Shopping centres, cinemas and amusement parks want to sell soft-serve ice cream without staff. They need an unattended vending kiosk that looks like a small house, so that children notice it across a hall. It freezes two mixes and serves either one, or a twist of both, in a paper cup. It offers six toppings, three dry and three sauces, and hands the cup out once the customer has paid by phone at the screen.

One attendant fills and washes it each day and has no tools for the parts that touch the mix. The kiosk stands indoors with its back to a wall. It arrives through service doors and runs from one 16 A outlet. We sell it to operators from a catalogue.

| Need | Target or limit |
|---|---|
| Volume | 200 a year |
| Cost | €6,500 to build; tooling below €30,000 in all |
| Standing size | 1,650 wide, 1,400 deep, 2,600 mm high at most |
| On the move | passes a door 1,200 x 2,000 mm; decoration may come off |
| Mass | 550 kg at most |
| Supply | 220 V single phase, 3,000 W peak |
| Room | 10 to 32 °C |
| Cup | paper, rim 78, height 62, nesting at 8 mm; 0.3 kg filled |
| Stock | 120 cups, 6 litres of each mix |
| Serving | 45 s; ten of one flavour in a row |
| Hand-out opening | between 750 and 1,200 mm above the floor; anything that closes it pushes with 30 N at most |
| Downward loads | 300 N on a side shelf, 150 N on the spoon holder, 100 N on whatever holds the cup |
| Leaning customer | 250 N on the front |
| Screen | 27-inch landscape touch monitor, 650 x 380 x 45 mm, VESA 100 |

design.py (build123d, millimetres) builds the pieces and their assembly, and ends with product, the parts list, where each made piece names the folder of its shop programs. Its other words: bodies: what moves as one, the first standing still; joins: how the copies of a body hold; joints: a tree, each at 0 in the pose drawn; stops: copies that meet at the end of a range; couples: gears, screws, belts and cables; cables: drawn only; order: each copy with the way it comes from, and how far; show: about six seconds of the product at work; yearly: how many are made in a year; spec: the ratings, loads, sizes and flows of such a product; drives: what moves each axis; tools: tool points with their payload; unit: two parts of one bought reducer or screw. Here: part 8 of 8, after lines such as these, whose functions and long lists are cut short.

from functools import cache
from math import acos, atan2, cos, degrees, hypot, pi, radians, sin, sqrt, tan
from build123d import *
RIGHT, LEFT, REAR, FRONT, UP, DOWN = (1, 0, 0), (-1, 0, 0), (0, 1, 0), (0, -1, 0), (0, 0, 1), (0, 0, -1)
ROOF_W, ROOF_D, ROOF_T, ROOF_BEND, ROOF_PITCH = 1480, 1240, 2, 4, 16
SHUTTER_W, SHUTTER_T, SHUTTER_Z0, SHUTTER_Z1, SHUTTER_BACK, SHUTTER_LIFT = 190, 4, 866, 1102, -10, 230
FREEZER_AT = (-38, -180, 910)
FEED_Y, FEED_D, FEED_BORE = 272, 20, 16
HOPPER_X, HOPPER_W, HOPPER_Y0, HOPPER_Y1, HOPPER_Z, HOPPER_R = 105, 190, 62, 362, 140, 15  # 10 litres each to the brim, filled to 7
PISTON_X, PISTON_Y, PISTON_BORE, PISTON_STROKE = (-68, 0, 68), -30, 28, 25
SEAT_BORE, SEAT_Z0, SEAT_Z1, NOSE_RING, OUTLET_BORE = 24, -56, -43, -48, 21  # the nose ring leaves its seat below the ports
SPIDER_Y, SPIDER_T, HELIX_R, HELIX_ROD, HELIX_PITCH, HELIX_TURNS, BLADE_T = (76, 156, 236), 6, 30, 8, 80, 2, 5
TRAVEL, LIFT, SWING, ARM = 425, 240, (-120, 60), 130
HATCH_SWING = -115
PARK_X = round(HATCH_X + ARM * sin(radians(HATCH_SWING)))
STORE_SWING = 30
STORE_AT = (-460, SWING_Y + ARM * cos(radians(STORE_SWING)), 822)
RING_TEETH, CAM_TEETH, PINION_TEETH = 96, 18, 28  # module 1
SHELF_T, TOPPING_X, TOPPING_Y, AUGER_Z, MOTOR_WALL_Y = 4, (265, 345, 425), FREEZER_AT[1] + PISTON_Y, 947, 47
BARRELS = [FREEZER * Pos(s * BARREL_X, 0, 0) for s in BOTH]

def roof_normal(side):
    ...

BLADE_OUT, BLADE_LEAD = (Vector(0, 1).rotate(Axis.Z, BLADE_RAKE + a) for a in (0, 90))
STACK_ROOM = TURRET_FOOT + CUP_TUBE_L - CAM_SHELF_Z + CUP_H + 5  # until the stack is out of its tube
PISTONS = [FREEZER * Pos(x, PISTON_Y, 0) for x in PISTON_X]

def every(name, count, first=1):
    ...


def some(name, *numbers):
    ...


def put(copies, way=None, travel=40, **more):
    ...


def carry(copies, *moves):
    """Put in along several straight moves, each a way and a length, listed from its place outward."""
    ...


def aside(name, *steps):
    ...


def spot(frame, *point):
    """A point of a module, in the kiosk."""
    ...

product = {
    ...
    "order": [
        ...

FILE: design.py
        aside("right beater",
            put(["Beater shaft-2"]),
            put(some("Spider", 4, 5, 6), FRONT, 280),
            put(["Beater helix-2"], FRONT, 300, lead=HELIX_PITCH, at=spot(BARRELS[1])),
            put(some("Flight", 4, 6), RIGHT, 15),
            put(["Flight-5"], LEFT, 15),
            put(["Shaft seal-2"], REAR, 100),
            put(["Scraper-3"], (BLADE_OUT.X, 0, -BLADE_OUT.Y), 15),
            put(["Scraper-4"], (-BLADE_OUT.X, 0, BLADE_OUT.Y), 15)),
        put(["@right beater"], FRONT, 380),
        aside("head",
              put(["Head-1"]),
              put(["Shutter magnet-2"], REAR, 15),
              put(every("Head ring", 2) + every("Head bush", 2), REAR, 15),
              put(every("Spout", 3), UP, 135),
              aside("pistons",
                    put(every("Piston", 3)),
                    put(every("Piston ring", 3), DOWN, 90),
                    put(every("Nose ring", 3), DOWN, 15)),
              put(["@pistons"], UP, 130)),
        carry(["@head"], (FRONT, 32), (DOWN, 30), (FRONT, 300)),
        put(every("Hand nut", 4), FRONT, 20),
        put(every("Air tube", 2), UP, 30),
        put(every("Level probe", 2), UP, 160),
        put(every("Probe screw", 2), UP, 25),
        carry(every("Hopper lid", 2), (UP, 40), (FRONT, 700)),
        aside("drip tray",
              put(["Drip tray-1"]),
              put(["Drip tray end-1"], LEFT),
              put(["Drip tray end-2"], RIGHT),
              put(["Drain-1"], DOWN)),
        put(["@drip tray"], FRONT),
        put(every("Fascia screw", 2, 3), FRONT, 15),
        # Cup carrier
        aside("carrier",
              put(["Beam-1"]),
              put(["Idler foot-1", "Motor foot-1"], REAR),
              put(every("Foot screw", 6), REAR, 15),
              put(["Beam rail-1", "Beam runner-1"], UP),
              put(some("Rail screw", 1, 2, 3, 4, 5, 6, 7, 8, 9, 10, 11, 12, 14, 15), UP, 20),
              put(["Rail screw-13"], UP, 20, aside={"Beam runner-1": [-100, 0, 0]}),
              put(every("Beam buffer", 2), UP, 15),
              put(["Carriage motor-1", "Carriage motor shaft-1"], FRONT, 25),
              put(every("Carriage motor screw", 4), FRONT, 15),
              put(["Carriage pulley-1"], REAR, 20),
              put(["Carriage pulley screw-1"], RIGHT, 12),
              put(["Carriage idler stud-1", "Carriage idler-1"], REAR, 20),
              put(["Carriage idler nut-1"], FRONT, 15),
              put(["Carriage home-1"], REAR, 10),
              put(["Sensor screw-8"], REAR, 10),
              put(["Carriage belt-1"], in_place="wound"),
              aside("column",
                    put(["Saddle-1"]),
                    put(["Column-1"], UP),
                    put(every("Column screw", 3), DOWN, 20),
                    put(["Column rail-1", "Column runner-1"], REAR),
                    put(some("Rail screw", 17, 18, 19, 20), REAR, 20),
                    put(["Rail screw-16"], REAR, 20, aside={"Column runner-1": [0, 0, 90]}),
                    put(every("Lift buffer", 2), REAR, 15),
                    put(["Lift home-1"], REAR, 10),
                    put(["Long sensor screw-3"], REAR, 10),
                    put(["Lift motor-1", "Lead screw-1", "Lead nut-1"], DOWN, 380),
                    put(every("Lift motor screw", 4), DOWN, 15),
                    put(["Belt block-1"], DOWN, 10),
                    put(["Cable hanger-1"], DOWN, 10),
                    put(every("Hanger screw", 2), DOWN, 15),
                    put(["Carriage chain end-2"], FRONT, 10),
                    put(["Lift chain end-1"], RIGHT, 10),
                    put(some("Chain screw", 5, 6), REAR, 10),
                    put(some("Chain screw", 7, 8), RIGHT, 10),
                    put(["Cable clip-7"], FRONT, 10),
                    put(["Clip screw-7"], FRONT, 15),
                    put(["Clip nut-1"], REAR, 10)),
              put(["@column"], UP, 20),
              put(every("Saddle screw", 4), UP, 15),
              put(["Belt plate-1"], DOWN, 8),
              put(every("Belt screw", 4), UP, 25),
              aside("slider",
                    put(["Slider-1"]),
                    put(["Swing bearing-1", "Swing bearing ring-1"], DOWN, 12),
                    put(["Swing bearing-2", "Swing bearing ring-2"], UP, 12),
                    put(["Swing motor-1", "Swing motor shaft-1"], UP, 30),
                    put(every("Swing motor screw", 4), DOWN, 15),
                    put(["Drip cover-1"], UP, 20),
                    put(every("Drip cover screw", 2), UP, 10),
                    aside("chain bracket",
                        put(["Chain bracket-1"]),
                        put(["Lift chain end-2"], LEFT, 10),
                        put(some("Chain screw", 9, 10), LEFT, 10)),
                    put(["@chain bracket"], FRONT, 10),
                    put(every("Chain screw", 2), FRONT, 10),
                    put(["Swing home-1"], UP, 10),
                    put(["Long sensor screw-4"], UP, 10),
                    aside("arm",
                          put(["Swing post-1"]),
                          put(["Cup arm-1"], UP, 10),
                          put(["Swing flag-1"], FRONT, 20)),
                    put(["@arm"], UP, 75),
                    put(["Swing shim-1"], DOWN, 20),
                    put(["Swing pulley-1", "Swing motor pulley-1"], DOWN, 20),
                    put(["Swing pulley screw-1", "Swing motor pulley screw-1"], RIGHT, 10),
                    put(["Swing belt-1"], in_place="wound")),
              put(["@slider"], UP, 340),
              put(every("Slider screw", 4), REAR, 65),
              put(every("Lead nut screw", 2), UP, 15),
              aside("screw bearing",
                    put(["Column cap-1"]),
                    put(["Screw bush-1"], DOWN, 12)),
              put(["@screw bearing"], UP, 15),
              put(every("Column screw", 2, 4), UP, 20)),
        carry(["@carrier"], (UP, 120), (FRONT, 500)),
        carry(some("Foot nut", 5, 6, 8), (UP, 20), (REAR, 30), (UP, 250), (FRONT, 500)),
        carry(["Foot nut-7"], (UP, 20), (REAR, 30), (UP, 250), (RIGHT, 10), (FRONT, 500)),
        aside("bin stand",
            put(every("Bin stand", 2)),
            put(["Bin guide-1"], UP),
            put(["Door switch screw-3"], REAR, 15),
            put(["Sensor nut-4"], FRONT, 12),
            put(["Bin switch-1"], FRONT, 10),
            put(["Sensor nut-3"], FRONT, 8)),
        carry(["@bin stand"], (UP, 75), (REAR, 800)),
        carry(every("Panel screw", 4, 7), (UP, 100), (REAR, 800)),
        # The waste pan and the cups go in and out by hand, through the main door
        put(["Waste bin-1"], FRONT, 600),
        carry(["Cup stack-1"], (UP, STACK_ROOM), (FRONT, 700)),
        put(["Cup-1"], UP, 50),
        # Doors
        aside("main door",
              put(["Main door-1"]),
              put(["Main door cap-1"], DOWN),
              put(["Main door cap-2"], UP),
              put(every("Door rib", 2), REAR),
              put(some("Door lug", 1, 2), REAR),
              put(some("Pivot bush", 1, 2), DOWN, 12),
              put(["Frame nut-46"] + every("Rib nut", 5), REAR, 15),
              put(["Door magnet-1"], DOWN, 10),
              put(["Graphic light-1"], FRONT),
              aside("blue frame",
                    put(["Door frame-1"]),
                    put(["Door frame band-1"], REAR),
                    put(["Door frame band-2"], REAR),
                    put(every("Door frame stud", 8), REAR),
                    put(every("Setting block", 2), REAR),
                    put(["Glass-1"], REAR),
                    put(["Graphic panel-1"], REAR),
                    put(every("Frame spacer", 8), REAR, 35)),
              put(["@blue frame"], FRONT),
              put(every("Flange nut", 8, 19), REAR, 15),
              aside("screen",
                    put(["Screen bracket-1"]),
                    put(every("Computer stud", 2), REAR),
                    put(["Touchscreen-1"], FRONT),
                    put(every("Screen screw", 4), REAR, 10),
                    put(["Computer-1"], REAR),
                    put(every("Flange nut", 2, 27), REAR, 15)),
              put(["@screen"], REAR, 80),
              put(every("Bracket screw", 4), REAR, 15),
              put(["Earth lug-9", "Cable clip-6"], REAR, 10),
              put(["Earth screw-1", "Clip screw-6"], REAR, 20),
              put(["Lock-1", "Lock handle-1"], FRONT, 65),
              put(["Lock cover-1"], REAR, 65),
              put(every("Lock screw", 2), REAR, 12),
              put(["Lock cam-1"], REAR, 10),
              put(["Lock cam screw-1"], REAR, 10)),
        put(["@main door"], FRONT, 100),
        aside("side door",
              put(["Side door-1"]),
              put(["Side door cap-1"], DOWN),
              put(["Side door cap-2"], UP),
              put(some("Door lug", 3, 4), REAR),
              aside("left studs",
                    put(["Stud strip-1"]),
                    put(some("Guide stud", 1, 2, 3, 4), FRONT, 25)),
              put(["@left studs"], REAR),
              aside("right studs",
                    put(["Stud strip-2"]),
                    put(some("Guide stud", 5, 6, 7, 8), FRONT, 25)),
              put(["@right studs"], REAR),
              put(["Bolt case-1", "Bolt-1"], UP, 30),
              put(["Bolt case-2", "Bolt-2"], DOWN, 30),
              put(["Door magnet-2"], DOWN, 10),
              put(some("Pivot bush", 3, 4), DOWN, 12),
              put(["Instruction panel-1", "Hatch surround-1", "Spoon tray-1"], FRONT),
              put(every("Hatch screw", 8), REAR, 15),
              put(["Left guide-1", "Right guide-1"], REAR, 25),
              aside("shutter",
                    put(["Shutter-1"]),
                    put(["Shutter clamp-1"], REAR, 10),
                    put(["Shutter magnet-1"], REAR, 10),
                    put(["Shutter edge-1"], DOWN, 10),
                    put(every("Shutter screw", 2), FRONT, 15)),
              put(["@shutter"], DOWN, 260),
              aside("chamber",
                    put(["Chamber-1"]),
                    put(["Chamber floor-1"], DOWN),
                    put(["Chamber top-1"], UP),
                    put(["Curtain sender-1"], LEFT, 8),
                    put(["Curtain receiver-1"], RIGHT, 8),
                    put(some("Sensor screw", 1, 2), RIGHT, 10),
                    put(some("Sensor screw", 3, 4), LEFT, 10),
                    put(["Hatch beam-1"], RIGHT, 10),
                    put(["Long sensor screw-1"], RIGHT, 10),
                    put(["Sensor nut-1"], LEFT, 8)),
              put(["@chamber"], REAR, 20),
              aside("shutter drive",
                    put(["Shutter bridge-1"]),
                    put(["Earth stud-8"], FRONT, 15),
                    put(["Shutter motor-1", "Shutter motor shaft-1"], REAR, 20),
                    put(every("Shutter motor screw", 4), FRONT, 10),
                    put(["Shutter clutch-1", "Shutter pulley-1"], FRONT, 20),
                    put(["Shutter pulley screw-1"], RIGHT, 10),
                    put(["Shutter idler stud-1", "Shutter idler-1"], FRONT, 15),
                    put(["Shutter idler nut-1"], REAR, 12),
                    put(every("Shutter switch", 2) + every("Shutter buffer", 2) + ["Shutter interlock-1"], FRONT, 10),
                    put(every("Sensor screw", 2, 5) + ["Sensor screw-7"], FRONT, 10),
                    put(["Shutter belt-1"], in_place="wound"),
                    put(["Earth lug-8", "Cable clip-8"], REAR, 10),
                    put(["Earth nut-8", "Clip screw-8"], REAR, 15),
                    put(["Clip nut-2"], FRONT, 10)),
              put(["@shutter drive"], REAR, 30),
              put(every("Flange nut", 8, 29), REAR, 12)),
        carry(["@side door"], (UP, 12), (FRONT, 150)),
        carry(["Pivot screw-1"], (UP, 25), (RIGHT, 35), (UP, 150), (REAR, 1100)),
        carry(["Pivot screw-2"], (UP, 25), (RIGHT, 35), (REAR, 1100)),
        carry(["Pivot screw-3"], (UP, 25), (LEFT, 35), (UP, 150), (REAR, 1100)),
        carry(["Pivot screw-4"], (UP, 25), (LEFT, 35), (REAR, 1100)),
        # Crown, roof and rear panels
        aside("crown",
              put(["Ledge plate-1"]),
              put(["Ledge band-1"], UP),
              put(["Ledge band-2"], UP),
              put(["Ledge ring-1"], UP),
              put(["Header front-1"], UP),
              put(["Header back-1"], UP),
              put(["Ledge ring-2"], UP),
              put(["Cornice band-1"], UP),
              put(["Cornice band-2"], UP),
              aside("header box",
                    put(["Header rim-1"]),
                    put(["Header rim band-1"], REAR),
                    put(["Header rim band-2"], REAR),
                    put(every("Header stud", 6), REAR),
                    put(["Header opal-1"], REAR),
                    put(["Header light-1"], REAR),
                    put(some("Rim spacer", 9, 10, 11, 12, 13, 14), REAR, 35)),
              put(["@header box"], FRONT),
              put(every("Flange nut", 6, 13), REAR, 15),
              put(["Ceiling grommet-1"], DOWN, 12)),
        put(["@crown"], UP),
        put(every("Ledge screw", 6), UP, 15),
        aside("roof",
              put(["Roof-1"]),
              put(["Barge board-1"], LEFT),
              put(["Barge board-2"], RIGHT),
              put(every("Gable", 2), DOWN),
              put(["Cresting-1", "Sign post-1"], UP),
              aside("sign",
                    put(["Sign drum-1"]),
                    put(["Sign back-1"], REAR)),
              put(["@sign"], UP),
              put(["Post liner-1"], DOWN, 50),
              put(["Roof grommet-1"] + every("Roof nut", 4), roof_normal(-1), 12),
              put(some("Gable nut", 1, 2), LEFT, 12),
              put(some("Gable nut", 3, 4), RIGHT, 12),
              put(["Sign light-1"], FRONT, 60),
              put(["Sign face-1"], FRONT),
              put(["Sign ring-1"], FRONT),
              aside("left chimney",
                    put(["Chimney-1"]),
                    put(some("Chimney nut", 1, 2), -Vector(roof_normal(1)), 12)),
              put(["@left chimney"], UP),
              aside("right chimney",
                    put(["Chimney-2"]),
                    put(some("Chimney nut", 3, 4), -Vector(roof_normal(1)), 12)),
              put(["@right chimney"], UP),
              put(every("Letter foot", 2), UP),
              put(every("Chimney screw", 4), -Vector(roof_normal(1)), 16),
              put(every("Letter screw", 4), roof_normal(-1), 15),
              aside("characters",
                    put(["Letter board-1"]),
                    put(["Left character-1", "Middle character-1", "Right character-1"] + every("Big dot", 4) + every("Small dot", 5), FRONT),
                    put(["Letter light-1"], REAR)),
              put(["@characters"], FRONT),
              carry(every("Letter screw", 4, 5), (REAR, 20), (UP, 300))),
        put(["@roof"], UP, 60),
        put(some("Gable screw", 1, 2), LEFT, 12),
        put(some("Gable screw", 3, 4), RIGHT, 12),
        aside("lower rear panel",
              put(["Lower rear panel-1"]),
              put(["Earth stud-6"], REAR, 15),
              put(["Earth lug-6"], FRONT, 12),
              put(["Earth nut-6"], FRONT, 12)),
        put(["@lower rear panel"], REAR),
        aside("upper rear panel",
              put(["Upper rear panel-1"]),
              put(["Vent mesh-1", "Electrics mesh-1"], FRONT, 10),
              put(["Earth stud-7"], REAR, 15),
              put(["Earth lug-7"], FRONT, 12),
              put(["Earth nut-7"], FRONT, 12)),
        put(["@upper rear panel"], REAR),
        put(every("Rear screw", 12), REAR, 15),
        put(["Mains plug-1"], UP),
    ],
    "show": [
        {"move": {"lock": 90}, "seconds": 0.2},
        {"move": {"main door": 100}, "seconds": 0.7},
        {"move": {"carriage": STORE_AT[0] + ARM * sin(radians(STORE_SWING)) - PARK_X, "swing": STORE_SWING}, "seconds": 0.7},
        {"move": {"lift": 80}, "seconds": 0.2},
        {"move": {"cup release": 360 * CAM_TEETH / PINION_TEETH}, "seconds": 0.4},
        {"move": {"lift": 0}, "seconds": 0.2},
        {"move": {"carriage": FREEZER_AT[0] - PARK_X, "swing": 0}, "seconds": 0.5},
        {"move": {"lift": 105, "twist piston": PISTON_STROKE, "left beater": 360, "right beater": 360}, "seconds": 0.5},
        {"move": {"lift": 0, "twist piston": 0, "left beater": 900, "right beater": 900}, "seconds": 0.7},
        {"move": {"carriage": TOPPING_X[1] - PARK_X}, "seconds": 0.5},
        {"move": {"auger 2": 720, "lift": 110}, "seconds": 0.4},
        {"move": {"carriage": 0, "lift": 0}, "seconds": 0.3},
        {"move": {"swing": HATCH_SWING}, "seconds": 0.4},
        {"move": {"lift": LIFT}, "seconds": 0.5},
        {"move": {"shutter": SHUTTER_LIFT}, "seconds": 0.5},
    ],
    "spec": {"size": [ROOF_W, None, None], "grams": 400000, "volts": 220, "watts": 3000,
             "loads": [{"on": copy, "newtons": newtons, "way": list(DOWN)} for copy, newtons in (("Shelf-1", 300), ("Spoon tray-1", 150), ("Cup arm-1", 100))],
             "flows": [{"of": "ice-cream mix", "in": spot(barrel, 0, FEED_Y, HOPPER_Z + 135), "out": spot(piston, 0, 0, SEAT_Z0 - 8), "bore": 8,
                        "open": {f"{side} piston": PISTON_STROKE}, "shut": {f"{side} piston": 0}} for side, barrel, piston in zip(("left", "right"), BARRELS, PISTONS[::2])]},
}
